Subject: Electric weeder for orchard rows

Hello,

We make implements for fruit growers who have to give up herbicide under their trees. We want to add a trailed high-frequency electric weeder that treats the ground on both sides of the alley in one pass. We expect to sell thirty a year.

It should treat a strip at least 0.5 m wide on each side at 5 km/h, with 50 kW in all going into the plants. Rows stand 3.3 to 4.2 m apart, and the strip must reach the trunk line. The ground under the trees lies up to 150 mm above or below the alley. Trunks are up to 300 mm thick. The driver cannot steer round each one, and neither bark nor tree may suffer.

Our customers' narrow tractors are 1.5 m wide, and the machine's main wheels must stay within that. Nothing may stand higher than 1.9 m at work, because of branches and wires. Some rows climb at 25 degrees, so please keep it under 1,400 kg. At the headland it must follow at 60 degrees to the tractor. On the road it may be 2.55 m wide at most. Summers are dusty and reach 35 °C.

It must be dead whenever it stands still or its working parts are lifted, and it must be possible to stop it from the cab and from the machine itself.

The tractors offer category 2 lower links to ISO 730 (28 mm pins, 825 mm between the shoulders), a 540 rpm shaft for an ISO 500 type 1 six-spline stub, oil at 160 bar through half-inch ISO 7241-A couplers, 12 V with CAN through an ISO 11783-2 plug, and ISO 1724 lighting.

Our works is a normal farm machinery shop with welding, machining, sheet work, sawing and painting. Foundries, moulders, forges, gear cutters, platers, spring makers and board assemblers are within reach.

Regards,
Product manager, orchard implements

## Design

**Where 50 kW comes from**

I start with the power, because it fixes the body. Taking 50 kW from the tractor's oil at 160 bar needs 188 l/min before losses, more than a narrow tractor pumps. A battery for four hours holds 200 kWh, and at 0.15 kWh/kg it weighs 1,330 kg, nearly the whole mass limit. That leaves the PTO.

A bought 1:2.78 gearbox turns a four-pole alternator at 1,500 rpm. With some 85 % efficiency from stub to plants, 50 kW asks 1,040 N m of the stub, or 241 MPa of shear over its 28 mm spline root. The stub's case-hardened 16MnCr5 yields in shear at about 340 MPa; its life under the drive's jolts is to be tested. Twelve 5 kVA transformers give up to 60 kW, so there is some reserve. At 20 kHz each weighs 4.3 kg; at 50 Hz it would be about ten times that.

The alternator is 556 mm across at its widest, so the body is 610 mm wide. Tyres 300 mm wide fit beside it, and the machine is 1.34 m wide over them.

**Current through the weeds, not the chassis**

One live row of electrodes with a return through a disc or wheel would put the running gear in the circuit. I use two live frames a side instead, one behind the other over the same strip. Front and rear channels run in antiphase at 5 kV, with their other ends tied together. Current goes from a front shoe through plants and soil to a rear shoe. The chassis stays out of it, and a fault to earth shifts the tie, which a monitor can see.

Each frame hangs under a 24 kV epoxy post insulator. The carrier's foot is cut away toward the frame to keep 60 mm of air.

**Reaching the row and folding for the road**

The legs' hub must move 620 mm sideways between road width and the widest row. A single pair of links 1 m long would do it, but upright they would stand 1.96 m high, and the hub would drop 215 mm on the way out. I put two parallelograms of 540 mm in series, one rising from the tower and one falling from its head. When both lean by the same angle, the drop of one cancels the rise of the other.

The strip's outer edge lies 1,433 + 540 (sin a + sin b) from the centreline. With a from 0 to 55° and b from 5 to 58°, that is 1.48 to 2.33 m. The rows need 1.65 to 2.10 m.

I estimate 210 kg on each arm. Lifting it at 55° takes 210 × 9.81 × 0.54 × sin 55° = 910 N m. A 40/22 cylinder pulls 14 kN at 160 bar, on a lever of 163 mm there: 2,280 N m. The lever shrinks to 75 mm upright, where the load's moment has gone. The cylinders' stroke ends are the arms' stops.

On the road a leaking valve would let arms and legs sink, so spring bolts with 16 mm pins lock them. One in the head's front plate holds each link pair, 150 mm from its pin. With half the arm's weight sideways and a jolt of 2.5, the outer pair at 5° asks 210 × 9.81 × 0.54 × (0.5 cos 5° + 2.5 sin 5°) = 800 N m, or 5.3 kN. The tube takes that 6.5 mm outside the bolt's guide, which would bend an 8 mm pin at 685 MPa; 16 mm brings it to 5,300 × 6.5 / 402 = 86 MPa. One in the hub's face holds each leg beam at 5°, 200 mm from its pin: 400 N m and the same jolt make 5.0 kN, and 4.5 mm outside the guide 56 MPa. The pins' steel C45 yields at over 300 MPa. Their holes in tubes and beams are 20 mm wide, because 1 mm of error in a cylinder's length moves them by up to 2 mm.

**Legs that keep the frames level**

Each 636 mm leg beam swings from 5 to 58° below level. With the arms' angles equal, the wheels can rise 273 mm above the alley and drop 211 mm below it. A 40/20 cylinder lifts the leg, and its valve lets it float at work. Raised to 5°, some 65 kg at the end needs 400 N m; the cylinder gives 15.1 kN × 119 mm = 1,800 N m.

The carrier must stay upright. A plain parallel link above the beam has fewer pieces, but it puts a pin 127 mm above the beam's far end and makes the carrier that much taller. I use a lever above the beam and a rod below it, coupled by straps that rock on the beam's middle. The linkage is symmetrical about that point, so the carrier stays parallel to the hub and its second pin lies below the beam. The price is more pins and bushes. Under the carrier, two 280 mm wheels on a rocking beam carry the frame over bumps.

**Giving way to a trunk**

A frame on a single hinge would turn its shoes sideways as it yields. Two bars and three cross links form a parallelogram, so the shoes always trail straight. The bars rest at 56° from straight out and fold to 90°, which draws the tip in by 720 × cos 56° = 403 mm. A 300 mm trunk on the row line needs 202 mm: its radius, and the 52 mm by which the finger stands outside the shoe.

A spring of about 315 N on a 75 mm lever gives 24 N m, or 40 N sideways at the outer link. A damper slows the return. An HDPE strip and an acetal finger meet the bark. The outer shoe is shorter than the others, so it has passed the trunk before the finger lets go.

The shoes are 186 mm wide at 201 mm pitch across the travel, so they cover 589 mm with 15 mm gaps. They are 0.8 mm stainless spring strip, set to spring 45 mm below the wheels' plane when free. That presses the long ones down with roughly 10 N, and the shorter, stiffer outer one with roughly 30 N.

**Hitch and axle**

On a 25° slope, 1,200 kg pulls with 5.0 kN, or 2.5 kN on each link pin. The 25 mm king pin sees 5 MPa in double shear, so jolts matter more than the slope. The yoke yaws 80° each way before it meets the nose, and rolls 21° on its spindle.

For the axle I take half the mass on each wheel and a jolt of 2.5: 14.7 kN. The weakest place is the stub's 40 mm seat, 102 mm from the tyre's middle: 14,700 × 102 / 6,280 = 239 MPa, under the yield of S355. Side load in turns comes on top: half the wheel's resting load, at the tyre's radius, adds 2,940 × 332 / 6,280 = 155 MPa. Together that is 394 MPa, over the yield, so the stubs and their bearings must become larger before release, and then be tested. The 60 × 60 × 5 beam sees about 220 MPa, or 280 MPa with the side load, under its 355 MPa.

**Made thirty times a year**

Thirty machines don't pay for press tools or moulds. Plates and covers are laser cut and folded, links and beams are sawn from box section, and bosses are turned. Weldments are coated after welding, and composite bushes are pressed in afterwards. Arm and leg pins are 42CrMo4, hardened and ground. The two moving cross links of a frame are sawn from aluminium bar, the fixed one from steel, and electrode blocks from acetal. Alternator, gearbox, hubs, wheels, cylinders, valves and power modules are bought.

**Leads, hoses and air**

Three screened high-voltage leads for each frame leave the rear housing through sealed entries, cross the arm's head, run down the leg and end in a plug on the frame's root box. The hoses that cross the head run under folded guards on the upper links. Two fans draw air through a filter under the roof cowl, past the heat sinks and out at the tail.

**Assembly and service**

Rails, cross members and drawbar come first, then axle, jack and hitch. Alternator, gearbox and tower follow, then arms, legs and carriers. Frames are built on the bench and hung by four M10 bolts, so one comes off for repair after pulling its plug. Converter rack, covers and lines come last. The cable entry plate stays on its cables when the housing's front wall is lifted off to draw the tower's pins.

**Check against the brief**

- Strip of 0.5 m: met, 0.589 m less two 15 mm gaps.
- 50 kW at 5 km/h: the converters are rated for 60 kW. 50 kW puts about 30 kJ on each square metre; whether plants and soil draw that much at 5 kV, and whether it kills the weeds, is to be tested.
- Rows 3.3 to 4.2 m: met. Ground ±150 mm: met.
- Trunks of 300 mm: met for travel. Bark load at speed, and what current near the roots does to the tree, are to be tested.
- Main wheels within 1.5 m: met, 1.34 m. Height 1.9 m: met, about 1.65 m over the hoses.
- Mass 1,400 kg: 1,200 kg by estimate, which leaves 200 kg for the curtains and wheel brakes; to be weighed with them.
- 25° slope: met for the pull, missed downhill, where the machine has no brakes.
- Headland 60°: the hitch gives 80°. Room beside the tractor's tyres, and the drive shaft's joints at that angle, are to be tested.
- Road width 2.55 m: met, 2.26 m with the frames bolted folded.
- Dust and 35 °C: to be tested.
- Dead at a stand or lifted: the contactor needs forward speed, and the bridges need that side's legs down. There are two stop buttons on the roof and a lead for one in the cab, which is still to be chosen. All to be tested.
- Tractor connections: met; how the wheel brakes are fed through them is still to be chosen.

There are some weak spots, and two of them are missed needs that I can't accept: they must be put right before release. The model still lacks both changes: the curtains with the marked distance, and the wheel brakes with their controls. The live shoes are open, so people nearby depend on the interlocks and warning lamps. A curtain of insulating strips that yields to trunks must hang close round each frame down to the soil. What it is made of and how it is hung have still to be worked out. The voltage in the soil beyond it is still to be measured; it sets the distance that people must keep, which must be marked on the machine. Only the rear lid has a guard switch; side panels are just screwed on, and the tail door is screwed and latched. These need voltage warnings, which aren't in the model yet. The axle has no brakes, so the tractor must hold the machine downhill. Both wheels need brakes for the 25° slope that the driver works from his seat, with a lever for parking, and the axle, with its larger stubs, must be checked for their torque. A cylinder driven against the bolt that locks its arm or leg loads it harder than the road does: at the 175 bar relief, at most 22.0 kN × 91 / 150 = 13.3 kN, or 216 MPa in the pin. That is below its yield, but the driver must draw them all before he moves either. The frames yield one way only, so the driver must not reverse with them down; the control must still be made to lift them when the tractor reports reverse. The parking castor clears the alley by only 110 mm, and a ring of weeds stays next to each trunk; whether growers can live with it is a question to the buyer that is still open.

design.py (build123d, millimetres) builds the pieces and their assembly, and ends with product, the parts list, where each made piece names the folder of its shop programs. Part 1 of 5:

FILE: design.py
"""Trailed high-frequency electric weeder for orchards.

Chassis coordinates: x to the machine's left, y rearward, z up, y = 0 at the axle. Parked on its castor it leans nose down.
"""
import functools
import math
from contextlib import contextmanager

from build123d import *


# Chassis
PARK_PITCH = 4.5
HALF = 305                                   # half the width over rails and covers
RAIL_FRONT, RAIL_REAR, RAIL_BOTTOM, RAIL_TOP = -980, 1274, 390, 510
RAIL_T, RAIL_FLANGE, FLANGE_X = 5, 55, 272
RAIL_MID = (RAIL_BOTTOM + RAIL_TOP) / 2
RAIL_SLOTS = (-560, -205, 195, 550, 905)
BEARER_Y = (-715, -537, 330, 1070)           # cross members under alternator and rack
BEARER_TOP, BEARER_END_T, BEARER_BOLTS = 490, 12, [(-45, 476), (45, 476)]
CHEEK_BOLTS = [(y, z) for y in (-953, -896) for z in (424, 476)]
CHEEK_BENDS = (-1005, -1322)
TIE_Y, TIE_T, TIE_WINDOW, TIE_WINDOW_AT = -995, 8, (90, 50), (175, 446)   # between the cheeks' rear bends
KNEE_Y, WEB_Z, WEB_T = -1334, 413.5, 5       # the plate between their front bends, and the web from it to the tie
EARTH_Y = -300                               # earth stud
DRAG_BOLT_Z, DRAG_HEEL_Y, DRAG_W, DRAG_T = BEARER_TOP - 30, 600, 50, 2   # the strip that earths the chassis to the soil
REST_AT, REST_T, REST_Z, REST_SLOTS, REST_BOLTS = 225, 4, 520, (-29, 29), [(-22, 398), (22, 398)]   # along the left cheek's slant
NOSE_HALF, NOSE_Z, NOSE_H, NOSE_T, NOSE_FRONT, NOSE_REAR = 71, 385, 104, 10, -1635, -1345
NOSE_BOLTS = [(y, NOSE_Z + z) for y in (-1458, -1411, -1364) for z in (-29, 29)]
KING_Y, JACK_Y, CASTOR_Y, CASTOR_TRAIL, CASTOR_R = -1680, -1573, -1455, 40, 62.5
JACK_BOLTS = [(x, JACK_Y) for x in (-46, 46)]
CASTOR_BOLTS = [(x, y) for x in (-30, 30) for y in (-40, 40)]
JACK_FOOT_Z, JACK_FOOT_T = 312, 12
JACK_POST_Y, JACK_POST_TOP = -1440, 520      # takes the castor's overhang and keeps the foot from turning

# Hitch: ISO 730 category 2 lower links, 28 mm pins
YOKE_SWEEP, YOKE_H, YOKE_T, YOKE_FLAT = 20, 88, 6, 60
YOKE_BACK, YOKE_FACE, YOKE_PIN_Y = -64, -160, -332      # from the king pin
LINK_SPAN = 825                              # between the lower links' shoulders
YOKE_EARS = (LINK_SPAN / 2 - 5, LINK_SPAN / 2 + 80)
YOKE_BOSS, YOKE_BOSS_D, YOKE_BUSH, JOURNAL = (-55, -172), 60, 44, 40
KNUCKLE_D, KNUCKLE_SEAT, SPINDLE_D = 64, 12, 50
KNUCKLE_GAP = 30                             # opens the spindle's seat at both sides, where its wall would run out thin
THRUST_D, THRUST_T, COLLAR_T = 62, 1.5, 7     # the thrust faces at both ends of the yoke's boss
ROLL_PEG_Y, ROLL_PEG_D, ROLL_PEG_L, ROLL_PEG_TIP, ROLL_HOLE = sum(YOKE_BOSS) / 2, 16, 32, 27, 34   # roll stop
WASHER_T, CASTLE_H, CROWN_R, CROWN_SLOT, SPLIT_PIN, SPLIT_PIN_AT = 10, 27, 17, 5.5, 5, 23

# Axle and wheels
AXLE_Z, AXLE_HALF, AXLE_SIDE = 352, 395, 60
SADDLE_BOLTS = (-62, 62)
TYRE_R, TYRE_W, WHEEL_X, RIM_R, RIM_SEAT = 332, 300, 522, 210, 194
HUB_FACE, STUD_CIRCLE, STUDS, HUB_PILOT = 97, 140, 5, 94            # from the end of the axle beam
TAPER_ROLLERS = {"inner": (40, 80, 19.75, 25), "outer": (30, 62, 17.25, 100)}   # bore, outside, width, place

# Generator drive: SAE 3 housing, ISO 500 type 1 stub
DRIVE_Y, DRIVE_Z, PTO_RISE, STEP_UP = -975, 715, 127, 2.78
PTO_END, SPLINE_D, SPLINE_ROOT, SPLINE_W, SPLINE_L = -350, 34.8, 28, 8.6, 76
PTO_GROOVE_AT, PTO_GROOVE_D, PTO_GROOVE_R = 38, 29.4, 6.8      # for the locking pin of the drive shaft's yoke; inside the guard
SAE_CIRCLE, SAE_PILOT, FOOT_X = 428.6, 409.6, 178
GEARBOX_FACE, GUARD_D, GUARD_L, GUARD_BOLTS = -255, 290, 305, [(x, z) for x in (-60, 60) for z in (-60, 60)]
GEARBOX_TOP, STAY_BOLTS = 255, [(x, -220) for x in (-55, 55)]      # the hood's front bow is bolted down there

# Covers
EDGE_BREAK = 0.3                             # brushed onto every laser-cut metal blank before it is folded; drawn square
SKIN, BOW_T, SHOULDER_Z, ROOF_Z = 2, 3, 1028, 1175
ROOF_X = HALF - (ROOF_Z - SHOULDER_Z)
FACET = (ROOF_Z - SHOULDER_Z) * math.sqrt(2)
PANEL_TOP, BAND_TOP, DRIP_X, DRIP_Z = SHOULDER_Z - 4, SHOULDER_Z - 8, HALF + 4, SHOULDER_Z - 22   # the rear lid's lip hangs outside the bands
HOOD_FRONT, HOOD_RAKE, HOOD_REAR = -1250, 22, -180
HOOD_BOWS = (HOOD_FRONT + HOOD_RAKE + 2, HOOD_REAR - 2)
HOOD_BOW_W, HOOD_BOW_Z, HOOD_BOW_SCREWS, HOOD_BOW_LATCHES = 170, 988, (111, 154), (131, 43)
HOOD_SCREW_Z, PANEL_FEET = 1003, (-930, -735, -540)
HOOD_LATCHES = (HOOD_BOWS[0] + HOOD_BOW_LATCHES[0], HOOD_BOWS[1] - HOOD_BOW_LATCHES[1])
GUSSET_SCREWS = [(-476, 580), (-330, 779)]
VENT_Y, VENT_Z, VENT_COLUMNS, VENT_ROWS, VENT_PITCH = -945, 555, 8, 11, (16.5, 38.5)
HOOD_HANDLES, HANDLE_SPAN, HANDLE_V = (-960,), 112, 72
REAR_HANDLES = (490, 1095)                   # each side of the lid's centre of mass; the first pair is behind the arms
LATCH_V, LATCH_CUT, LATCH_WINDOW, LATCH_PIVOT, LATCH_OPEN = 120, (22.4, 84.4), (-45, 58), (-30, -2), 80   # the cover's cut-out; from and to of the window under it
HOUSING_FRONT, HOUSING_REAR, BAND_Z = 178, 1200, 880
BOW_W, BOW_ROW = 72, 18
BOW_Y = (HOUSING_FRONT + BOW_W / 2, HOUSING_REAR)
HOUSING_SCREW_Y = tuple(y - BOW_ROW for y in BOW_Y)
SIDE_SCREW_Z, BAND_SCREW_Z, LAMP_SCREW_Z, TRIANGLE_SCREW_Z = (545, 855), (905, 995), (915, 975), (645, 690)
COWL_FRONT, COWL_REAR, COWL_HALF, COWL_WALL, COWL_TOP = 400, 1095, 148, 60, 132
DOOR_SCREWS = [(x, z) for x in (-268, 268) for z in (445, 720, 1000)]
DOOR_LATCH, PLATE_Z, PLATE_SCREWS = (108, 1126), 955, (-200, 200)
STOP_BUTTONS = [(-65, 1252), (65, 1252)]
SIDE_LAMP_Y, LAMP_Z, LAMP_STUDS, BRACKET_Y, BRACKET_T = 1092, 945, 25, 1250, 5
LAMP_LEAD, LAMP_LEAD_D = (1256, 860), 12
WALL_Y, WALL_NOTCH, ENTRY_LAP = HOUSING_FRONT + 5, (212, 800), 22       # the front wall lifts off past the plate that holds the cables
ENTRY_Y, ENTRY_SCREWS = WALL_Y + SKIN, [(s * (WALL_NOTCH[0] + 11), z) for s in (-1, 1) for z in (530, 720, 790)]
HV_D, LEAD_ENTRY, MAIN_ENTRY = 10, (150, 660, 104, 28), (0, 760, 136, 48)   # place and size of the sealed cable entries
LEAD_WAYS = [(14 * k - 35, 0, HV_D) for k in range(6)]                  # a hole for each cable: x, z, diameter
MAIN_WAYS = {"phase 1": (-11, -10, 12), "phase 2": (-28, -10, 12), "phase 3": (-45, -10, 12), "valve power": (8, -10, 8), "earth": (30, -10, 9),
             "Valve CAN": (-20, 10, 6), "Tractor 12 V": (-3, 10, 11), "Road lead": (12, 10, 9), "cab": (25, 10, 7),
             **{("lamp", hand, s): (hand * (43 + 5 * s), 10, 5) for hand in (-1, 1) for s in (-1, 1)}}
BAFFLE_Y, BAFFLE_GROMMETS = 1168, [(-152, 1030, 100, 26), (152, 1030, 100, 26)]
FLOOR_HALF, FLOOR_TOP = HALF - RAIL_FLANGE - 0.5, BEARER_TOP + SKIN
INLET_Y, INLET_D, INLET_H = 570, 200, 40                # under the cowl
FILTER_W, FILTER_H, FILTER_SCREWS = 250, 26, [(x, y) for x in (-113, 113) for y in (-113, 113)]
LID_SWITCH_Z, LID_SWITCH_SCREWS = 1125, (-22, 22)       # on the fan baffle
RIVET_NUT = 7                                # the hole that an M5 rivet nut takes

# Converter rack
RACK_HALF, RACK_T, RACK_FRONT, RACK_REAR, RACK_TOP = 90, 3, 270, 1130, 1000
RACK_FOOT_X, RACK_BOLT_X, RACK_EARTH = 106, 118, (-368, 750)
RACK_MID, SHELF_Z = (RACK_FRONT + RACK_REAR) / 2, RACK_TOP + 8
SHELF_SCREWS = (-400, 0, 400)
SINK_L, SINK_W, SINK_BASE, SINK_FINS, SINK_Z = 680, 210, 10, 55, (632, 862)
SINK_SCREWS = [(x, y) for x in (-325, 325) for y in (-96, 96)]
CHANNELS = (-235, 0, 235)
TRANSFORMER_Y, TRANSFORMER_EARS, BRIDGE_Y, BRIDGE_EARS, PACK_AT = -48, 72, 60, 26, 66
GATE_BOARD, GATE_POSTS, GATE_LIFT = (580, 64), [(x, y) for x in (-283, -140, 0, 140, 283) for y in (-24, 24)], 25
FAN_Z, FAN_HOLES, FAN_PLATE_SCREW_Z = (640, 850), 70, (560, 930)
SHELF_UNITS = {"Control box": (-320, 92), "Safety relay": (-180, 45), "Valve relay": (-141, 45), "Insulation monitor": (-104, 45), "Earth fault monitor": (-64, 45), "Contactor": (5, 58),
               "Rectifier": (112, 48), "Discharge resistor": (182, 96), "Link fuses": (248, 72), "Link capacitor": (362, 88)}   # place along the shelf, screws each side
COOLED, COOLER_Y, COOLER_L = ("Rectifier", "Discharge resistor", "Link fuses"), 175, 230    # on a heat sink whose fins hang in the fans' duct: 235 W at 0.2 K/W
COOLER_SCREWS = [(x, COOLER_Y + y) for x in (-96, 96) for y in (-100, 100)]
CONTROL_BOARD, CONTROL_POSTS = (130, 100), [(x, y) for x in (-60, 60) for y in (-45, 45)] + [(8, 45), (8, -31)]
CONTROL_LID_SCREWS, UNIT_EAR_T = [(x, y) for x in (-74, 74) for y in (-64, 64)], 5
CONTROL_PLUGS = {"Tractor 12 V": (-48, -42), "Cab CAN": (-32, -41), **{f"Gate board {k + 1}": (16 * k - 16, -41) for k in range(4)}, "Safety relay": (58, -8), "Valve CAN": (58, -32), "Road lead": (-59, 22), "Tail lamps": (-51, 22),
                 **{name: (24 * k - 30, 42) for k, name in enumerate(("Fans", "Work lamps", "Warning lamps", "Contactor"))}}

# Arms: two parallelograms in series on each side
LINK_L, LINK_SIDE, LINK_Y, LINK_TIE_AT = 540, 50, 120, 115
LOCK_D, LOCK_THREAD, LOCK_HOLE = 16, 24, 20   # the holes in links and legs allow for the cylinders' lengths
LINK_LOCK, LEG_LOCK = 150, 200               # from the pins of links and legs to the bolts that lock them on the road
LINK_OFFSET = (54, 154)                      # from an upper link's pin to the lower one's, across and down
TOWER_PIN, HEAD_HALF, OUTER_ANGLE = (255, 975), 90, 33
INNER_RANGE, OUTER_RANGE = (0, 55), (5, 58)  # from plumb
PLATE_Y, PLATE_T = 150, 10                   # inner face and thickness of the plates that carry the link pins
ARM_PIN, ARM_BUSH, ARM_BOSS, ARM_FLAG, FLAG_T = 25, 28, 36, 34, 6
BUSH_FLANGE, FORK_PLAY = 1.5, 1              # the bushes' thrust flanges, and the room beside each in a welded fork
HEAD_TUBE, HEAD_TUBE_Z = 88.9, -58
HEAD_CLAMPS, HEAD_CLAMP_SCREWS = (-32, 32), [(0, -114), (0, 114)]      # degrees from the top of the tube
HOSE_GUARD_AT, HOSE_GUARD_L, HOSE_GUARD_SCREWS, HOSE_GUARD_SCREW_Z = 155, 270, (-85, 85), 13
TOWER_BASE, TOWER_HALF, TOWER_WAIST, TOWER_TOP, GUSSET_FRONT = RAIL_TOP + 10, 297, 745, 1005, -490
TOWER_BOLTS = (-440, -250, -90, 90)
TOWER_COVER_SCREWS = [(y, z) for y in (-125, 125) for z in (560, 725)]
VALVE_HALF, VALVE_Z, VALVE_SCREW_Z, VALVE_FOOT_Y = 100, 1205, (1175, 1240), 135
TOWER_PINS = [(*TOWER_PIN, 200), (TOWER_PIN[0] + LINK_OFFSET[0], TOWER_PIN[1] - LINK_OFFSET[1], 160)]   # x, z, way of the flag
HEAD_PINS = [(HEAD_HALF, 0, 195), (HEAD_HALF - LINK_OFFSET[0], -LINK_OFFSET[1], 90)]
HUB_PINS = [(0, 0, 235), (-LINK_OFFSET[0], -LINK_OFFSET[1], 55)]
ARM_CYLINDER = dict(bore=40, rod=22, eyes=(182, 182), pins=(25, 25))   # cross tubes load the pins beside the links
LIFT_CYLINDER = dict(ARM_CYLINDER, closed=389.5, stroke=131)           # the stroke ends are the arms' and legs' stops
REACH_CYLINDER = dict(ARM_CYLINDER, closed=397, stroke=132)

# Legs: a beam, and above and below it two links that a pair of straps couples, keep the carrier upright
LEG_X, LEG_Y, LEG_SPACING = -21, 220, 127    # leg plane and pins, from the hub's upper link pin
BEAM_L, BEAM_W, BEAM_H, LEVER_L, STRAP_HALF = 636, 100, 60, 365, 125
LEG_PIN, LEG_BUSH, LEG_BOSS, LEG_FLAG, LEG_GAP, EAR_T = 20, 23, 32, 30, 55, 8
LEG_PINS = [(0, 0, 270), (0, -LEG_SPACING, 90)]
LUG_AT, LUG_H, LUG_X, LUG_PINS, CABLE_TIE_AT = 255, 55, 28, [(0, 0, 200)], 440
BEAM_END, COVER_SCREWS = 28, [(x, BEAM_L - 32) for x in (-18, 18)]
LEG_RANGE = (5, 58)                          # below level
LEG_CYLINDER = dict(bore=40, rod=20, closed=275, stroke=88, eyes=(58, 45), pins=(20, 20))
MARKER_Z, MANIFOLD_SCREWS, HUB_CABLE_WAY, HUB_CABLE_D = -72, (-26, 26), (-5, -66), 48

# Carriers, from the beam's lower pin
CARRIER_BASE, CARRIER_IN, CARRIER_OUT = -250, -60, 65
FOOT_BOLTS = [(x, y) for x in (-35, 35) for y in (-25, 25)]
BOGIE_X, BOGIE_Z, BOGIE_HALF, BOGIE_ROCK, BOGIE_H, BOGIE_W, FOOT_HALF = 80, -360, 220, 10, 50, 40, 56
GUIDE_R, GUIDE_W, GUIDE_X = 140, 104, 95      # the leading wheel runs outside the bogie beam, the trailing one inside
INSULATOR_X, INSULATOR_TOP, INSULATOR_H, INSULATOR_BOLTS = 185, -111, 135, [(x, y) for x in (-32, 32) for y in (-32, 32)]
OUTRIGGER_BOLTS = [(y, z) for y in (-35, 35) for z in (-52, -88)]

# Electrode frames, from the root pin at the bars' mid height
ROOT = (418, -300, -280)
BAR_PITCH, BAR_H, BAR_T, BAR_BACK, BAR_LIP, CROSS_L = 360, 60, 3, 26, 20, 210
FRAME_ANGLE, FRAME_FOLDED = 56, 90           # rearward from straight out
FRAME_PIN, FRAME_BUSH, FRAME_BUSH_L, CROSS_W, CROSS_H = 16, 18, 12, 30, 50
ROOT_TOP, ROOT_BOTTOM, ROOT_T, ROOT_BACK, ROOT_L = 60, -40, 6, -86, 545
ROOT_POST, CRANK_D, ANCHOR, ANCHOR_D, BUFFER_Y, ROOT_END_T = (19, -52), 12, (-60, 270), 16, 497, 10
ROOT_EDGE, ROOT_END_W = ROOT_BACK - 2 * ROOT_T, 44
DAMPER_NOTCH = (-81, 31)                     # the inner, lower corner of the damper's way through the root box's bulkhead
ROOT_SOCKET, SOCKET_D, ROOT_DROP, ROOT_DROP_D = (-63, 445), 32, (-66, 175), 18     # where the leads come in, and the inner electrode's goes out
LUG_ON_BAR, LUG_T, ROAD_BOLT, ROAD_BOLT_D, ROAD_BOLT_STROKE = 525, 6, (-58, 12), 8, 14   # holds the frame folded on the road
FRAME_SAG = 5                                # what the road lug allows for the play in the frame's pivots
CRANK = (-76, -(CROSS_W + CRANK_D + 0.1) / 2)
SPRING_Z, SPRING_D, SPRING_WIRE, SPRING_COILS, SPRING_FREE, DAMPER_Z = 88, 35, 5, 40, 252, 42   # 315 N (24 N m) out, 545 N folded
BLOCK_BOLTS, BLOCK_DROP, FLAP_SLOPE, FLAP_SCREWS = (-30, 30), 100, 18.5, (-40, 0, 40)
FLAP_W, FLAP_L, FLAP_T, ELECTRODE_W, ELECTRODE_T, TERMINAL = 220, 370, 5, 186, 0.8, (0, 44)
SOIL = BOGIE_Z - GUIDE_R - ROOT[2]           # the plane that the guide wheels run on
SHOE_HEEL, OUTER_SHOE_HEEL, SHOE_KNEE = 300, 215, 110   # where the shoes bear on it, and where they leave their flaps
SHOE_PRELOAD = 45                            # a free shoe springs so far below that plane, and so follows the soil
BAR_END = 2 * BAR_PITCH + 18
STRIP_SCREWS = [(s, z) for s in (40, 330, 390, 685) for z in (-15, 15)]
FINGER_X, FINGER_D, FINGER_FROM, FINGER_TO, FINGER_SCREWS = 234, 32, 30, 290, (75, 135)   # keeps trunks 52 from the outer shoe's edge, and 40 from its toe
TIP_CAP_SCREW = 160
RUN, CLIP_PLAY = 0.05, 0.6                   # what a running pin is under its bush; end play under a clip, for folded and welded grips

S235, S355, DC01, C45, ALLOY = "mild steel S235", "structural steel S355", "steel DC01", "steel C45", "alloy steel 42CrMo4"
STAINLESS, ALUMINIUM, ACETAL = "stainless steel 304", "aluminium 6061-T6", "acetal (POM)"
ZINC, BLACK, TEAL, WHITE, PLASTIC, RUBBER = "zinc steel", "#1d2228 paint", "#12999b paint", "#e4e4e4 paint", "black plastic", "black rubber"
X, Y, Z = Vector(1, 0, 0), Vector(0, 1, 0), Vector(0, 0, 1)
CUT, BASE = Mode.SUBTRACT, (Align.CENTER, Align.CENTER, Align.MIN)


# ---------------------------------------------------------------- sketching aids
def sin(degrees):
    return math.sin(math.radians(degrees))


def cos(degrees):
    return math.cos(math.radians(degrees))


def tan(degrees):
    return math.tan(math.radians(degrees))


def polar(length, angle, start=(0, 0)):
    return start[0] + length * cos(angle), start[1] + length * sin(angle)


def side(x):
    return Plane.YZ.offset(x)


def across(y):
    return Plane.XZ.offset(-y)


def level(z):
    return Plane.XY.offset(z)


def on(x, y, z, axis=Z, x_dir=None):
    return Plane((x, y, z), x_dir=x_dir, z_dir=axis)


def outline(*corners):
    """A face through corners (x, y) or (x, y, radius)."""
    points, arcs = [Vector(*c[:2]) for c in corners], []
    for k, (corner, p) in enumerate(zip(corners, points)):
        back, ahead = (points[k - 1] - p).normalized(), (points[(k + 1) % len(points)] - p).normalized()
        r, half = corner[2] if len(corner) > 2 else 0, back.get_angle(ahead) / 2
        arcs.append((p + back * (r / tan(half)), p + (back + ahead).normalized() * (r / sin(half) - r), p + ahead * (r / tan(half))) if r else (p,))
    edges = []
    for before, arc in zip(arcs[-1:] + arcs, arcs):
        if (arc[0] - before[-1]).length > 1e-6:
            edges.append(Edge.make_line(before[-1], arc[0]))
        if len(arc) == 3:
            edges.append(Edge.make_three_point_arc(*arc))
    face = Face(Wire(edges))
    return face if face.normal_at().Z > 0 else -face


def both_sides(*corners):
    """The corners of one half, followed by their mirror images in x."""
    return [*corners, *((-c[0], *c[1:]) for c in reversed(corners))]


def folded(points, t, r):
    """The section of a sheet, t thick to the left of the line through points, with bends of inside radius r."""
    line = [Vector(*p) for p in points]
    ways = [(b - a).normalized() for a, b in zip(line, line[1:])]
    right, left = [], []
    for p, a, b in zip(line, ways[:1] + ways, ways + ways[-1:]):
        q, turn = p + Z.cross(a + b) * (t / (1 + a.dot(b))), a.cross(b).Z
        radii = (0, 0) if abs(turn) < 1e-9 else (r + t, r) if turn > 0 else (r, r + t)
        right.append((p.X, p.Y, radii[0]))
        left.append((q.X, q.Y, radii[1]))
    return outline(*right, *reversed(left))


def holes(d, *points):
    with Locations(*[p[:2] for p in points]):
        Circle(d / 2, mode=CUT)


def slots(length, width, *points, angle=0):
    with Locations(*points):
        SlotOverall(length, width, rotation=angle, mode=CUT)


def bores(d, plane, points, depth=None):
    """Round holes square to a plane: right through, or to a depth below it."""
    with BuildSketch(plane, mode=Mode.PRIVATE) as sketch:
        with Locations(*[p[:2] for p in points]):
            Circle(d / 2)
    extrude(sketch.sketch, amount=-depth if depth else 3000, both=not depth, mode=CUT)


def keepers(pins, reach):
    """Where the screws of flagged pins stand."""
    return [polar(reach, way, (a, b)) for a, b, way in pins]


def mirrored(pins):
    return [*pins, *((-a, b, 180 - way) for a, b, way in pins)]


def teardrop(big, small, reach):
    """The outline round a circle at the origin and a smaller one along x."""
    angle = math.degrees(math.acos((big - small) / reach))
    a, b, c, d = polar(big, angle), polar(big, -angle), polar(small, -angle, (reach, 0)), polar(small, angle, (reach, 0))
    return Face(Wire([Edge.make_three_point_arc(a, (-big, 0), b), Edge.make_line(b, c), Edge.make_three_point_arc(c, (reach + small, 0), d), Edge.make_line(d, a)]))


def turned(*profile):
    """A body of revolution about z from its (radius, z) corners."""
    with BuildPart() as body:
        revolve(Plane.XZ * outline(*profile), Axis.Z)
    return body.part


def sleeve(bore, outside, length, edge=0.5):
    """A ring about z, centred, with its edges broken."""
    r, big, h = bore / 2, outside / 2, length / 2
    return turned((r + edge, -h), (big - edge, -h), (big, edge - h), (big, h - edge), (big - edge, h), (r + edge, h), (r, h - edge), (r, edge - h))


def box_section(w, h, wall):
    """Cold-formed hollow section, EN 10219."""
    outer, inner = (outline(*both_sides((w / 2 - t, t - h / 2, 2 * wall - t), (w / 2 - t, h / 2 - t, 2 * wall - t))) for t in (0, wall))
    return Face(outer.outer_wire(), [inner.outer_wire()])


def round_tube(d, wall, length):
    with BuildPart() as tube:
        with BuildSketch():
            Circle(d / 2)
            Circle(d / 2 - wall, mode=CUT)
        extrude(amount=length / 2, both=True)
    return tube.part


# ---------------------------------------------------------------- the list of pieces
PIECES, BUILDERS = {}, {}


def made(name, material, finish, **more):
    def enter(builder):
        PIECES[name] = dict(folder=name.lower().replace(" ", "_"), material=material, finish=finish, **more)
        BUILDERS[name] = functools.cache(builder)
        return BUILDERS[name]
    return enter


def bought(name, sold_as, finish=None, **more):
    def enter(builder):
        PIECES[name] = dict(bought=sold_as, **({"finish": finish} if finish else {}), **more)
        BUILDERS[name] = functools.cache(builder)
        return BUILDERS[name]
    return enter


FINE = 1.5
PITCH = {3: 0.5, 4: 0.7, 5: 0.8, 6: 1, 8: 1.25, 10: 1.5, 12: 1.75, 16: 2, 20: 2.5, 22: FINE, 24: FINE, 32: FINE}
FLATS = {5: (8, 3.5, 4.7), 6: (10, 4, 5.2), 8: (13, 5.3, 6.8), 10: (16, 6.4, 8.4), 12: (18, 7.5, 10.8), 16: (24, 10, 14.8), 20: (30, 12.5, 18)}   # flats, head, nut


def threads(d, plane, points, depth, male=False, pitch=None):
    """The threads of a bought unit, from a plane down."""
    return [dict(male=male, d=d, pitch=pitch or PITCH[d], **{"from": plane.from_local_coords((*p[:2], 0)), "to": plane.from_local_coords((*p[:2], -depth))}) for p in points]


def centre_hole(end, way=1):
    """The corners of the tailstock's hole in an end that looks toward way * z, from outside to the axis."""
    return (3 * tan(30), end), (0, end - 3 * way)


def grooved(r, groove, at, width):
    """The corners of a groove in a profile that rises along z."""
    return (r, at), (groove / 2, at), (groove / 2, at + width), (r, at + width)


def threaded_end(d, shoulder, tip, land=0):
    """The corners of a spindle's end: a land for its washer, the relief, the thread and its chamfer."""
    r, root, at = d / 2, d / 2 - 2, shoulder + land
    return *([(r, shoulder), (r, at)] if land else []), (root, at), (root, at + 5), (r, at + 7), (r, tip - 2), (root, tip), *centre_hole(tip)


def make_bolt(d, length):
    with BuildPart() as piece:
        with BuildSketch():
            RegularPolygon(FLATS[d][0] / 2, 6, major_radius=False)
        extrude(amount=FLATS[d][1])
        Cylinder(d / 2, length, align=(Align.CENTER, Align.CENTER, Align.MAX))
    return piece.part


def make_button_screw(d, length):
    return turned((0, -length), (d / 2, -length), (d / 2, 0), (0.88 * d, 0), (0.88 * d, 0.15 * d), (0.4 * d, 0.55 * d), (0.3 * d, 0.55 * d), (0.3 * d, 0.2 * d), (0, 0.2 * d))


def make_cap_screw(d, length):
    head = 0.75 * d + 0.5
    return turned((0, -length), (d / 2, -length), (d / 2, 0), (head, 0), (head, d), (0.4 * d, d), (0.4 * d, d / 2), (0, d / 2))


def make_lock_nut(d):
    flats, _, height = FLATS[d]
    with BuildPart() as piece:
        with BuildSketch():
            RegularPolygon(flats / 2, 6, major_radius=False)
        extrude(amount=height)
        Cylinder(0.4 * flats, height + 0.3 * d, align=BASE)
        Hole(d / 2)
    return piece.part


def standard(kind, code, builder, d, *length):
    size = "x".join(map(str, (d, *length)))
    if f"{kind} M{size}" not in PIECES:
        bought(f"{kind} M{size}", f"{code} M{size}")(functools.partial(builder, d, *length))
    return f"{kind} M{size}"


bolt = functools.partial(standard, "Bolt", "ISO4017", make_bolt)
button_screw = functools.partial(standard, "Button screw", "ISO7380", make_button_screw)
cap_screw = functools.partial(standard, "Cap screw", "ISO4762", make_cap_screw)
lock_nut = functools.partial(standard, "Lock nut", "ISO7040", make_lock_nut)


@bought("Rivet nut", "blind rivet nut M5, knurled, flush head, grip 0.5 to 3", ZINC, material=S235, threads=threads(5, level(-5), [(0, 0)], 6.5))
def make_rivet_nut():
    # without the bulge that setting raises behind the sheet
    return turned((2.7, 0), (2.7, -5), (2.5, -5), (2.5, -11.5), (RIVET_NUT / 2, -11.5), (RIVET_NUT / 2, 0))


@bought("Split pin", f"split pin {SPLIT_PIN} x 45, ISO 1234", ZINC, material=S235, set=True)
def make_split_pin():
    """With its legs spread over the nut's crown."""
    mouth = math.sqrt(CROWN_R ** 2 - (CROWN_SLOT / 2) ** 2)
    with BuildPart() as pin:
        add(turned((0, -mouth), (SPLIT_PIN / 2, -mouth), (SPLIT_PIN / 2, CROWN_R), (4.5, CROWN_R + 3), (4.5, CROWN_R + 8, 2), (0, CROWN_R + 8)))
        with Locations((0, 0, -mouth - SPLIT_PIN / 2)):
            Box(22, SPLIT_PIN, SPLIT_PIN / 2, align=BASE)
    return pin.part


def make_grommet(length, width, wall):
    rim = 3 if width > 20 else 2
    with BuildPart() as piece:
        for lip, z, t in ((rim, -wall / 2 - 2, 2), (0, -wall / 2, wall), (rim, wall / 2, 2)):
            with BuildSketch(level(z)):
                for more, mode in ((lip, Mode.ADD), (-5, CUT)):
                    if length > width:
                        SlotOverall(length + more, width + more, mode=mode)
                    else:
                        Circle((width + more) / 2, mode=mode)
            extrude(amount=t)
    return piece.part


def grommet(length, width, wall):
    size = f"{length}x{width}x{wall}" if length > width else f"{width}x{wall}"
    if f"Grommet {size}" not in PIECES:
        bought(f"Grommet {size}", f"rubber grommet {size}", RUBBER, material="rubber EPDM")(functools.partial(make_grommet, length, width, wall))
    return f"Grommet {size}"


def e_clip(groove, outside, t):
    with BuildPart() as clip:
        with BuildSketch():
            Circle(outside / 2)
            Circle(groove / 2, mode=CUT)
            Rectangle(outside, 0.85 * groove, align=(Align.MIN, Align.CENTER), mode=CUT)
        extrude(amount=t)
    return clip.part


@bought("Pin clip", "DIN6799 12")
def make_pin_clip():
    return e_clip(12, 23, 1.3)


@bought("Post clip", "DIN6799 10")
def make_post_clip():
    return e_clip(10, 20, 1.2)


# ---------------------------------------------------------------- chassis
BOW_FEET = [y + s * BOW_ROW for y in BOW_Y for s in (-1, 1)]


@made("Rail", S235, ZINC)
def make_rail():
    lip = HALF - RAIL_FLANGE
    with BuildPart() as rail:
        extrude(across(RAIL_FRONT) * folded([(lip, RAIL_BOTTOM), (HALF, RAIL_BOTTOM), (HALF, RAIL_TOP), (lip, RAIL_TOP)], RAIL_T, 6), RAIL_REAR - BOW_T - 1 - RAIL_FRONT, dir=Y)
        bores(13.5, side(HALF), CHEEK_BOLTS + [(at + y, z) for at in BEARER_Y for y, z in BEARER_BOLTS], RAIL_T)
        with BuildSketch(side(HALF)):
            with Locations(*[(y, RAIL_MID - 6) for y in RAIL_SLOTS]):
                SlotOverall(72, 28)
        extrude(amount=-RAIL_T, mode=CUT)
        bores(11, level(RAIL_TOP), [(FLANGE_X, y) for y in TOWER_BOLTS], RAIL_T)
        bores(5, level(RAIL_TOP), [(FLANGE_X, y) for y in (*PANEL_FEET, *BOW_FEET)], RAIL_T)
        bores(9, level(RAIL_BOTTOM + RAIL_T), [(FLANGE_X, EARTH_Y)], RAIL_T)
        bores(13.5, level(RAIL_BOTTOM + RAIL_T), [(FLANGE_X, y) for y in SADDLE_BOLTS], RAIL_T)
    return rail.part


@made("Rail right", S235, ZINC)
def make_rail_right():
    return mirror(make_rail(), Plane.YZ)


@made("Bearer", S235, ZINC)
def make_bearer():
    with BuildPart() as bearer:
        extrude(side(0) * folded([(30, -50), (30, 0), (-30, 0), (-30, -50)], 4, 4), HALF - RAIL_T - BEARER_END_T, both=True)
        bores(13.5, level(0), both_sides((FOOT_X, 0)))
        bores(9, level(0), both_sides((RACK_FOOT_X, 0)))
        bores(9, across(0), [(0, DRAG_BOLT_Z - BEARER_TOP)])
    return bearer.part


@made("Bearer end", S355, ZINC)
def make_bearer_end():
    with BuildPart() as plate:
        with BuildSketch():
            add(outline(*both_sides((64, BEARER_TOP - 58, 8), (64, BEARER_TOP + 6, 8))))
            holes(12, *BEARER_BOLTS)
        extrude(amount=BEARER_END_T / 2, both=True)
    return plate.part


CHEEK_REAR, CHEEK_FRONT = Vector(HALF - RAIL_T, CHEEK_BENDS[0]), Vector(NOSE_HALF + RAIL_T, CHEEK_BENDS[1])
CHEEK_SLANT = Plane(CHEEK_FRONT, x_dir=CHEEK_REAR - CHEEK_FRONT, z_dir=(CHEEK_REAR - CHEEK_FRONT).cross(Z))


@made("Drawbar cheek", S355, ZINC)
def make_drawbar_cheek():
    rear, front, run = CHEEK_REAR, CHEEK_FRONT, (CHEEK_REAR - CHEEK_FRONT).length
    low, high = NOSE_Z - 58, NOSE_Z + 58
    with BuildPart() as cheek:
        extrude(level(low) * folded([(front.X, -1480), (front.X, front.Y), (rear.X, rear.Y), (rear.X, -870)], RAIL_T, 6), RAIL_TOP - low, dir=Z)
        with BuildSketch(CHEEK_SLANT):
            Polygon((-200, high), (20, high), (run - 20, RAIL_TOP), (-200, RAIL_TOP), align=None)
            Polygon((20, low), (run + 200, low), (run + 200, RAIL_BOTTOM), (run - 20, RAIL_BOTTOM), align=None)
            with Locations((0.2 * run, NOSE_Z + 10), (0.8 * run, RAIL_MID - 14)):
                SlotOverall(72, 28)
        extrude(amount=120, both=True, mode=CUT)
        with BuildSketch(side(HALF)):                     # the tongue that laps inside the rail
            with Locations((RAIL_FRONT + 98, RAIL_TOP), (RAIL_FRONT + 98, RAIL_BOTTOM)):
                RectangleRounded(200, 26, 4)
        extrude(amount=-20, mode=CUT)
        bores(13.5, side(0), CHEEK_BOLTS)
        bores(11, side(0), NOSE_BOLTS)
        bores(9, CHEEK_SLANT, [(REST_AT + s, z) for s, z in REST_BOLTS], RAIL_T)
    return cheek.part


@made("Drawbar cheek right", S355, ZINC)
def make_drawbar_cheek_right():
    return mirror(make_drawbar_cheek(), Plane.YZ)


@made("Drawbar tie", S355, ZINC)
def make_drawbar_tie():
    # takes the twist that the hitch load puts on the rails where the cheeks turn inward
    with BuildPart() as plate:
        with BuildSketch():
            add(outline(*both_sides((HALF - 2 * RAIL_T, RAIL_BOTTOM + 2), (HALF - 2 * RAIL_T, RAIL_TOP - 2))))
            holes(500, (0, DRIVE_Z))
            slots(*TIE_WINDOW, *both_sides(TIE_WINDOW_AT))
        extrude(amount=TIE_T / 2, both=True)
    return plate.part


@made("Drawbar knee", S355, ZINC)
def make_drawbar_knee():
    # does the same where they turn forward again
    with BuildPart() as plate:
        with BuildSketch():
            with Locations((0, NOSE_Z)):
                Rectangle(2 * NOSE_HALF, NOSE_H + 8)
        extrude(amount=TIE_T / 2, both=True)
    return plate.part


@made("Drawbar web", S355, ZINC)
def make_drawbar_web():
    # carries side loads in shear from the nose to the rails; under the coiled hoses
    inward = Vector(-RAIL_T, RAIL_T * tan((CHEEK_REAR - CHEEK_FRONT).get_angle(Y) / 2))
    front, rear = CHEEK_FRONT + inward, CHEEK_REAR + inward
    with BuildPart() as plate:
        with BuildSketch():
            add(outline(*both_sides((front.X, KNEE_Y + TIE_T / 2), (front.X, front.Y, 6 + RAIL_T), (rear.X - 5 * tan((rear - front).get_angle(Y)), rear.Y - 5), (rear.X - 12, TIE_Y - TIE_T / 2))))
            holes(70, (0, -1230), *both_sides((105, -1085)))
        extrude(amount=WEB_T / 2, both=True)
    return plate.part


COUPLER_NECK, COUPLER_NECK_D = 40, 22


@made("Coupler rest", S235, ZINC)
def make_coupler_rest():
    width = COUPLER_NECK_D + 0.4
    with BuildPart() as plate:
        with BuildSketch():
            add(outline(*both_sides((40, 382, 12), (40, 465, 20), (62, 490, 12), (62, 575, 6))))
            slots(100 + width, width, *[(s, REST_Z + 50.2) for s in REST_SLOTS], angle=90)
            holes(9, *REST_BOLTS)
        extrude(amount=REST_T / 2, both=True)
    return plate.part


@made("Nose side", S355, ZINC)
def make_nose_side():
    with BuildPart() as plate:
        with BuildSketch():
            with Locations(((NOSE_FRONT + NOSE_REAR) / 2, NOSE_Z)):
                Rectangle(NOSE_REAR - NOSE_FRONT, NOSE_H)
            holes(10, *NOSE_BOLTS)
            holes(11, *[(NOSE_FRONT + 30 + 47 * k, NOSE_Z + z) for k in range(3) for z in (-33, 33)])
            slots(140, 20, (NOSE_FRONT + 82, NOSE_Z))
        extrude(amount=NOSE_T / 2, both=True)
    return plate.part


@made("Nose plate", S355, ZINC)
def make_nose_plate():
    with BuildPart() as plate:
        with BuildSketch():
            add(outline(*both_sides((NOSE_HALF, NOSE_REAR), (NOSE_HALF, NOSE_FRONT, 10), (42, KING_Y + 10, 20), (42, KING_Y - 42, 42))))
            holes(ARM_PIN, (0, KING_Y))
            holes(8, (0, KING_Y + ARM_FLAG), *JACK_BOLTS)
            holes(61, (0, JACK_Y))
            holes(YOKE_BUSH + 2, (0, JACK_POST_Y))
        extrude(amount=5, both=True)
    return plate.part


@made("Jack guide", S355, ZINC)
def make_jack_guide():
    return sleeve(YOKE_BUSH, YOKE_BOSS_D, NOSE_H, 1)


JACK_PORT = on(*polar(30, 35), 34, Vector(*polar(1, 35)))


@bought("Jack", "single-acting hydraulic cylinder 50/36 x 100, 200 bar, with return spring and lock valve", "#9b9ea3 paint", material=S235)
def make_jack():
    with BuildPart() as jack:
        add(turned((18.1, -122), (30, -122), (30, 0), (34, 0), (34, 52), (15, 58), (15, 72), (0, 72), (0, 40), (25, 40), (25, -112), (18.1, -112)))
        with BuildSketch():
            SlotOverall(116, 44)
            holes(60, (0, 0))
            holes(9, *[(x, 0) for x, _ in JACK_BOLTS])
        extrude(amount=6)
        with Locations(JACK_PORT):
            Cylinder(9, 16, align=BASE)
    return jack.part


@bought("Jack ram", PIECES["Jack"]["bought"], "chrome", material=S235, threads=threads(16, on(0, 0, -135, -Z), [(0, 0)], 30))
def make_jack_ram():
    return turned((8, -135), (18, -135), (18, -12), (24.9, -12), (24.9, 40), (0, 40), (0, -105), (8, -105))


@made("Jack foot", S355, ZINC)
def make_jack_foot():
    with BuildPart() as foot:
        with BuildSketch():
            add(outline(*both_sides((62, JACK_Y - 35, 10), (62, CASTOR_Y + 115, 10))))
            holes(17.5, (0, JACK_Y))
            holes(JOURNAL + 0.2, (0, JACK_POST_Y))
            holes(8, *[(x, CASTOR_Y + y) for x, y in CASTOR_BOLTS])
        extrude(amount=JACK_FOOT_T / 2, both=True)
    return foot.part


@made("Jack post", S355, ZINC)
def make_jack_post():
    r, top = JOURNAL / 2 - RUN, JACK_POST_TOP - CASTOR_TOP
    return turned((0, 0), (r - 1, 0), (r, 1), (r, top - 2), (r - 2, top), *centre_hole(top))


def floor(y):
    """The floor's height in chassis coordinates."""
    return AXLE_Z - TYRE_R / cos(PARK_PITCH) - y * tan(PARK_PITCH)


DRAG_Y = BEARER_Y[2] + 30


@made("Earth strip", "stainless spring steel 301", "stainless steel")
def make_earth_strip():
    # trails behind the wheels; with the drawbar lifted, the soil bends it 45 up
    heel = (DRAG_HEEL_Y, floor(DRAG_HEEL_Y))
    with BuildPart() as strip:
        extrude(side(0) * folded([(DRAG_Y, DRAG_BOLT_Z + 18), (DRAG_Y, DRAG_BOLT_Z - 50), heel, polar(60, 15, heel)], DRAG_T, 10), DRAG_W / 2, both=True)
        bores(9, across(DRAG_Y), [(0, DRAG_BOLT_Z)])
    return strip.part


CASTOR_TOP = JACK_FOOT_Z - JACK_FOOT_T
CASTOR_DROP = CASTOR_TOP - floor(CASTOR_Y + CASTOR_TRAIL) - CASTOR_R / cos(PARK_PITCH)


@bought("Castor plate", "braked swivel castor 125 x 45, 400 kg, plate 104 x 84", ZINC, material=S235, grams=500)
def make_castor_plate():
    with BuildPart() as plate:
        with BuildSketch():
            RectangleRounded(84, 104, 8)
            holes(9, *CASTOR_BOLTS)
        extrude(amount=-5)
        add(turned((0, -5), (32, -5), (32, -17), (8, -17), (8, -35.1), (12, -35.1), (12, -38), (0, -38)))
    return plate.part


@bought("Castor fork", PIECES["Castor plate"]["bought"], ZINC, material=S235, grams=1000)
def make_castor_fork():
    with BuildPart() as fork:
        with Locations((0, 0, -30)):
            Cylinder(34, 12.9, align=BASE)
        extrude(side(0) * outline((-38, -30), (85, -30), (85, -55, 20), (CASTOR_TRAIL + 18, -CASTOR_DROP - 16, 14), (CASTOR_TRAIL - 18, -CASTOR_DROP - 16, 14), (-38, -55, 10)), 31, both=True)
        with Locations((0, 0, -235)):
            Box(52, 300, 200, align=BASE, mode=CUT)
        extrude(side(0) * folded([(-30, -31), (-56, -52), (-62, -78), (-92, -84)], 4, 5), 20, both=True)      # brake pedal
        with Locations(on(0, CASTOR_TRAIL, -CASTOR_DROP, X)):
            Cylinder(8, 76)
        bores(16.1, level(0), [(0, 0)], 40)
    return fork.part


@bought("Castor wheel", PIECES["Castor fork"]["bought"], "#4a4038 plastic", material="PA6", grams=900)
def make_castor_wheel():
    half = [(8.1, 25), (20, 25), (22, 8), (46, 8), (48, 22), (CASTOR_R, 22, 6)]
    return turned(*half, *((c[0], -c[1], *c[2:]) for c in reversed(half)))


# ---------------------------------------------------------------- hitch
def yoke_edge(y, x):
    """A point on a swept edge of the yoke that lies at y in the middle."""
    return x, y - (x - YOKE_FLAT) * tan(YOKE_SWEEP)


def on_yoke_arm(y, *distances):
    return [polar(s, -YOKE_SWEEP, (YOKE_FLAT, y)) for s in distances]


@made("Yoke plate", S355, ZINC)
def make_yoke_plate():
    inner, outer = YOKE_EARS
    with BuildPart() as plate:
        with BuildSketch():
            add(outline(*both_sides((YOKE_FLAT, YOKE_BACK, 20), (*yoke_edge(YOKE_BACK, outer + 10), 5), (outer + 10, YOKE_PIN_Y), (outer - 7, YOKE_PIN_Y), (outer - 7, -268, 18),
                                    (inner + 7, -268, 18), (inner + 7, YOKE_PIN_Y), (inner - 10, YOKE_PIN_Y), (*yoke_edge(YOKE_FACE, inner - 10), 10), (YOKE_FLAT, YOKE_FACE, 20))))
            holes(40, (0, ROLL_PEG_Y))
            for hand in (-1, 1):
                with Locations(*[(hand * x, y) for x, y in on_yoke_arm((YOKE_BACK + YOKE_FACE) / 2, 85, 255)]):
                    RectangleRounded(125, 44, 14, rotation=-hand * YOKE_SWEEP, mode=CUT)
        extrude(amount=YOKE_T / 2, both=True)
    return plate.part


def yoke_web(y, reach):
    """A web whose front face lies at y, swept forward to the ears."""
    with BuildPart() as web:
        extrude(folded(both_sides(yoke_edge(y, YOKE_FLAT + reach), (YOKE_FLAT, y))[::-1], 5, 6), YOKE_H / 2, both=True)
        bores(YOKE_BOSS_D, across(y), [(0, 0)])
        for hand in (-1, 1):
            arm = Vector(hand * cos(YOKE_SWEEP), -sin(YOKE_SWEEP))
            with BuildSketch(Plane((hand * YOKE_FLAT, y, 0), x_dir=arm, z_dir=arm.cross(Z))):
                with Locations((95, 0), (255, 0)):
                    RectangleRounded(120, 42, 16)
            extrude(amount=10, both=True, mode=CUT)
    return web.part


@made("Yoke front web", S235, ZINC)
def make_yoke_front_web():
    return yoke_web(YOKE_FACE + 8, YOKE_EARS[0] - 5 - YOKE_FLAT - 5 * sin(YOKE_SWEEP))


@made("Yoke rear web", S235, ZINC)
def make_yoke_rear_web():
    return yoke_web(YOKE_BACK - 13, YOKE_EARS[1] - 5 - YOKE_FLAT - 5 * sin(YOKE_SWEEP))


def yoke_ear(back):
    with BuildPart() as ear:
        with BuildSketch():
            add(outline((back, -YOKE_H / 2), (back, YOKE_H / 2), (YOKE_PIN_Y - YOKE_H / 2, YOKE_H / 2, YOKE_H / 2), (YOKE_PIN_Y - YOKE_H / 2, -YOKE_H / 2, YOKE_H / 2)))
            holes(28.5, (YOKE_PIN_Y, 0))
        extrude(amount=5, both=True)
    return ear.part


@made("Yoke inner ear", S355, ZINC)
def make_yoke_inner_ear():
    return yoke_ear(yoke_edge(YOKE_BACK - 13, YOKE_EARS[0] + 5)[1])


@made("Yoke outer ear", S355, ZINC)
def make_yoke_outer_ear():
    return yoke_ear(round(yoke_edge(YOKE_BACK, YOKE_EARS[1] + 10)[1]))


@made("Yoke boss", S355, ZINC)
def make_yoke_boss():
    with BuildPart() as boss:
        add(sleeve(YOKE_BUSH, YOKE_BOSS_D, YOKE_BOSS[0] - YOKE_BOSS[1], 1))
        bores(ROLL_HOLE, on(0, YOKE_BOSS_D / 2, 0, Y), [(0, 0)], YOKE_BOSS_D / 2)
    return boss.part


@bought("Yoke bush", f"wrapped composite bush {JOURNAL}x{YOKE_BUSH}x40, ISO 3547", "bronze", material="phosphor bronze")
def make_yoke_bush():
    return sleeve(JOURNAL, YOKE_BUSH, 40, 0.4)


@bought("Thrust ring", f"composite thrust washer 42x{THRUST_D}x{THRUST_T}, ISO 6525", "bronze", material="phosphor bronze")
def make_thrust_ring():
    # its bore is drawn as it centres on the journal
    return sleeve(JOURNAL + 0.3, THRUST_D, THRUST_T, 0.2)


@made("Hitch washer", C45, ZINC)
def make_hitch_washer():
    with BuildPart() as washer:
        with BuildSketch():
            Circle(THRUST_D / 2)
            holes(25, (0, 0))
        extrude(amount=WASHER_T)
    return washer.part


KNUCKLE_H = NOSE_H - 2 * BUSH_FLANGE - 1


@made("Knuckle", S355, ZINC)
def make_knuckle():
    with BuildPart() as knuckle:
        add(sleeve(ARM_BUSH, KNUCKLE_D, KNUCKLE_H, 1))
        with BuildSketch(across(-KNUCKLE_D / 2)):
            Circle(SPINDLE_D / 2)
            Rectangle(KNUCKLE_D, KNUCKLE_GAP)
        extrude(amount=-KNUCKLE_SEAT, mode=CUT)
    return knuckle.part


SPINDLE_SHOULDER, SPINDLE_NECK = -YOKE_BOSS[0] - THRUST_T, -YOKE_BOSS[1] + THRUST_T + 0.4
CASTLE_END = WASHER_T + CASTLE_H + 4         # a spindle's end, from the face that its washer bears on


@made("Hitch spindle", S355, ZINC)
def make_hitch_spindle():
    journal, foot, collar = (JOURNAL - RUN) / 2, KNUCKLE_D / 2 - KNUCKLE_SEAT, SPINDLE_SHOULDER - COLLAR_T
    with BuildPart() as spindle:
        add(turned((0, foot), (SPINDLE_D / 2, foot), (SPINDLE_D / 2, collar - 4), (THRUST_D / 2, collar), (THRUST_D / 2, SPINDLE_SHOULDER), (journal, SPINDLE_SHOULDER),
                   (journal, SPINDLE_NECK - 0.5), (journal - 0.5, SPINDLE_NECK), *threaded_end(24, SPINDLE_NECK, SPINDLE_NECK + CASTLE_END, 3)))
        bores(SPLIT_PIN, across(0), [(0, SPINDLE_NECK + WASHER_T + SPLIT_PIN_AT)])
        with Locations(on(0, ROLL_PEG_TIP - ROLL_PEG_L, -ROLL_PEG_Y, Y)):
            add(turned((0, -0.3 * ROLL_PEG_D), (ROLL_PEG_D / 2, 0), (ROLL_PEG_D / 2, ROLL_PEG_L), (0, ROLL_PEG_L)), mode=CUT)
    return spindle.part


@bought("Roll peg", f"hardened pull dowel {ROLL_PEG_D} m6 x {ROLL_PEG_L} with M8 bore, ISO 8735", "steel", material="bearing steel 100Cr6")
def make_roll_peg():
    r = ROLL_PEG_D / 2 + 0.01
    return turned((0, 0), (r - 1, 0), (r, 2), (r, ROLL_PEG_L), (4, ROLL_PEG_L), (4, ROLL_PEG_L - 16), (0, ROLL_PEG_L - 16))

@bought("Thrust washer", f"washer DIN 7349 M24, 25x50x{WASHER_T}", ZINC, material=S235)
def make_thrust_washer():
    return turned((12.5, 0), (25, 0), (25, WASHER_T), (12.5, WASHER_T))


@bought("Castle nut", "castle nut DIN 935 M24x1.5", ZINC, material=S235, threads=threads(24, level(CASTLE_H), [(0, 0)], CASTLE_H))
def make_castle_nut():
    with BuildPart() as nut:
        with BuildSketch():
            RegularPolygon(18, 6, major_radius=False)
        extrude(amount=19)
        Cylinder(CROWN_R, CASTLE_H, align=BASE)
        with Locations((0, 0, 19)):
            for angle in (30, 90, 150):
                Box(40, CROWN_SLOT, 8, rotation=(0, 0, angle), align=BASE, mode=CUT)
        Hole(12)
    return nut.part


LINK_PIN_GRIP = YOKE_EARS[1] - YOKE_EARS[0] + 10


@bought("Lower link pin", "lower link pin category 2, 28 x 95, ISO 730", ZINC, material=C45)
def make_lower_link_pin():
    with BuildPart() as pin:
        add(turned((0, -LINK_PIN_GRIP - 24), (11, -LINK_PIN_GRIP - 24), (14, -LINK_PIN_GRIP - 20), (14, 0), (21, 0), (21, 9, 2), (0, 9)))
        bores(11.2, side(0), [(0, -LINK_PIN_GRIP - 7.5)])
    return pin.part


@bought("Linch pin", "linch pin 11 x 45 with spring clip", ZINC, material=S235)
def make_linch_pin():
    # without its spring ring
    return turned((0, -27), (4, -27), (5.6, -24), (5.6, 14), (7, 14), (7, 26, 2), (0, 26))


@bought("Link ball", "lower link ball category 2 with guide cone, 28 x 56 x 74", ZINC, material=C45)
def make_link_ball():
    with BuildPart() as ball:
        Sphere(28)
        Box(60, 60, 45, mode=Mode.INTERSECT)
        add(turned((0, 20), (18, 20), (36, 47), (36, 51.5), (0, 51.5)))
        Hole(14.3)
    return ball.part


# ---------------------------------------------------------------- axle and wheels
@made("Axle beam", S355, BLACK)
def make_axle_beam():
    with BuildPart() as beam:
        extrude(box_section(AXLE_SIDE, AXLE_SIDE, 5), AXLE_HALF, both=True)
    return beam.part


@made("Axle saddle", S355, BLACK)
def make_axle_saddle():
    with BuildPart() as plate:
        with BuildSketch():
            RectangleRounded(60, 170, 8)
            holes(13.5, *[(0, y) for y in SADDLE_BOLTS])
        extrude(amount=(RAIL_BOTTOM - AXLE_Z - AXLE_SIDE / 2) / 2, both=True)
    return plate.part


@made("Stub axle", S355, BLACK)
def make_stub_axle():
    (big, _, big_w, big_at), (small, _, small_w, small_at) = TAPER_ROLLERS.values()
    face = small_at + small_w
    with BuildPart() as stub:
        add(turned((0, -60), (23.9, -60), (24.9, -59), (24.9, 0), (29, 0), (29, 10), (25, 10), (25, big_at - 1), (24, big_at), (big / 2, big_at), (big / 2, big_at + big_w + 4), (small / 2, small_at - 6),
                   (small / 2, face - 2), (small / 2 - 1, face - 1), *threaded_end(24, face - 1, face + CASTLE_END, 3)))
        for plane in (across(0), side(0)):                # with the nut's six slots, two holes set the end play in steps of 0.125
            bores(SPLIT_PIN, plane, [(0, face + WASHER_T + SPLIT_PIN_AT)])
    return stub.part


STUD_PLACES = [polar(STUD_CIRCLE / 2, 360 * k / STUDS) for k in range(STUDS)]


@bought("Wheel hub", "trailer hub, 5 studs M16x1.5 on 140, pilot 94, with cap seat", BLACK, material="ductile iron", threads=threads(16, level(HUB_FACE + 32), STUD_PLACES, 32, male=True, pitch=FINE))
def make_wheel_hub():
    (_, big, big_w, big_at), (_, small, _, small_at) = TAPER_ROLLERS.values()
    with BuildPart() as hub:
        add(turned((big / 2, 13), (50, 13), (50, 55), (44, 75), (50, HUB_FACE - 14), (92, HUB_FACE - 14), (92, HUB_FACE), (HUB_PILOT / 2 - 0.2, HUB_FACE), (HUB_PILOT / 2 - 0.2, HUB_FACE + 12),
                   (42, HUB_FACE + 18), (42, 135), (small / 2, 135), (small / 2, small_at), (27, small_at), (35, big_at + big_w), (big / 2, big_at + big_w)))
        with Locations(*[(x, y, HUB_FACE) for x, y in STUD_PLACES]):
            Cylinder(8, 32, align=BASE)
    return hub.part


def taper_roller(which, cup):
    bore, outside, width, _ = TAPER_ROLLERS[which]
    wide, narrow = outside / 2 - 3, outside / 2 - 8
    if cup:
        return turned((wide - 0.5, 0.1 * width), (outside / 2, 0.1 * width), (outside / 2, width), (narrow, width))
    return turned((bore / 2, 0), (wide - 0.1, 0), (narrow + 0.4, 0.9 * width), (bore / 2, 0.9 * width))


@bought("Inner cone", "taper roller bearing 30208", "steel", material="bearing steel 100Cr6")
def make_inner_cone():
    return taper_roller("inner", False)


@bought("Inner cup", "taper roller bearing 30208", "steel", material="bearing steel 100Cr6")
def make_inner_cup():
    return taper_roller("inner", True)


@bought("Outer cone", "taper roller bearing 30206", "steel", material="bearing steel 100Cr6")
def make_outer_cone():
    return taper_roller("outer", False)


@bought("Outer cup", "taper roller bearing 30206", "steel", material="bearing steel 100Cr6")
def make_outer_cup():
    return taper_roller("outer", True)


@bought("Hub seal", "radial shaft seal 50x80x8, DIN 3760", RUBBER, material="rubber NBR")
def make_hub_seal():
    return turned((24.6, 6), (27, 0), (40, 0), (40, 8), (37, 8), (37, 2.5), (29, 2.5), (28, 8), (24.6, 8))


@bought("Hub cap", "pressed hub cap 62", BLACK, material=DC01)
def make_hub_cap():
    return turned((29, -8), (31, -8), (31, 0), (36, 0), (36, 4), (32, 6), (30, 52, 8), (0, 52), (0, 50), (28, 50, 6), (29, 4))


RIM_HALF, DISC_AT, DISC_T = 130, AXLE_HALF + HUB_FACE - WHEEL_X, 6
NUT_CONE, WHEEL_NUT_H = 3, 18                # depth of the nuts' 90 degree seats; their height above the disc


@bought("Rim", "implement wheel 300/45-15.3 with rim, 5 coned holes on 140", "#b9bcc0 paint", material=S235, grams=13000)
def make_rim():
    inside = [(RIM_R, RIM_HALF + 8), (RIM_R - 3, RIM_HALF + 11), (RIM_SEAT - 3, RIM_HALF + 3), (RIM_SEAT - 5, 102), (181, 94), (180, 70), (171, 62), (170, 38), (160, 28), (159, 4), (146, -8), (118, DISC_AT + DISC_T + 4), (104, DISC_AT + DISC_T)]
    with BuildPart() as rim:
        add(turned(*inside, (HUB_PILOT / 2, DISC_AT + DISC_T), (HUB_PILOT / 2, DISC_AT), (106, DISC_AT), (150, -14), (159, -8), (159, -60), (RIM_SEAT - 5, -90), (RIM_SEAT - 3, -RIM_HALF - 4), (RIM_R, -RIM_HALF - 6),
                   (RIM_R, -RIM_HALF), (RIM_SEAT, -RIM_HALF), (RIM_SEAT, -88), (163, -58), (164, 26), (174, 36), (175, 60), (184, 68), (185, 92), (RIM_SEAT, 100), (RIM_SEAT, RIM_HALF), (RIM_R, RIM_HALF)))
        with Locations(*[(x, y, DISC_AT + DISC_T) for x, y in STUD_PLACES]):
            CounterSinkHole(8.5, 8.5 + NUT_CONE, DISC_T + 1, 90)
        with Locations(on(*polar(172, 36), 82, Vector(*polar(-1, 36), 0.8))):      # valve
            Cylinder(5, 44)
    return rim.part


@bought("Tyre", PIECES["Rim"]["bought"], "#262626 rubber", material="rubber NR", grams=17000)
def make_tyre():
    half, r = TYRE_W / 2, TYRE_R
    tread = [(r - 20, half - 16, 14), (r - 6, 78), (r - 15, 76), (r - 14, 68), (r - 4, 66), (r, 30), (r - 10, 28), (r - 10, 20), (r, 18)]
    outer = [(RIM_SEAT, RIM_HALF), (RIM_R + 2, RIM_HALF), (262, half + 2, 70), *tread]
    inner = [(r - 24, 60), (r - 36, half - 28, 14), (260, half - 12, 40), (RIM_R + 4, RIM_HALF - 16), (RIM_SEAT, RIM_HALF - 18)]
    flip = lambda corners: [(c[0], -c[1], *c[2:]) for c in reversed(corners)]
    with BuildPart() as tyre:
        add(turned(*outer, *flip(outer), *flip(inner), *inner))
        with PolarLocations(r - 4, 36):
            with Locations((0, 0, half - 22), (0, 0, 22 - half)):
                Box(46, 13, 76, mode=CUT)
    return tyre.part


@bought("Wheel nut", "cone-seat wheel nut M16x1.5, class 10, 24 across flats, DIN 74361", ZINC, material="bolt steel 23MnB4", threads=threads(16, level(WHEEL_NUT_H), [(0, 0)], WHEEL_NUT_H + NUT_CONE, pitch=FINE))
def make_wheel_nut():
    with BuildPart() as nut:
        with BuildSketch(level(0.5)):
            RegularPolygon(FLATS[16][0] / 2, 6, major_radius=False)
        extrude(amount=WHEEL_NUT_H - 0.5)
        add(turned((0, -NUT_CONE), (8.5, -NUT_CONE), (9 + NUT_CONE, 0.5), (0, 0.5)))
        Hole(8)
    return nut.part


@bought("Nut indicator", "wheel nut indicator 24", "#a4d822 plastic", material="HDPE")
def make_nut_indicator():
    with BuildPart() as flag:
        with BuildSketch():
            add(teardrop(17, 2, 27))
            RegularPolygon(FLATS[16][0] / 2 - 0.04, 6, major_radius=False, mode=CUT)
        extrude(amount=7)
    return flag.part
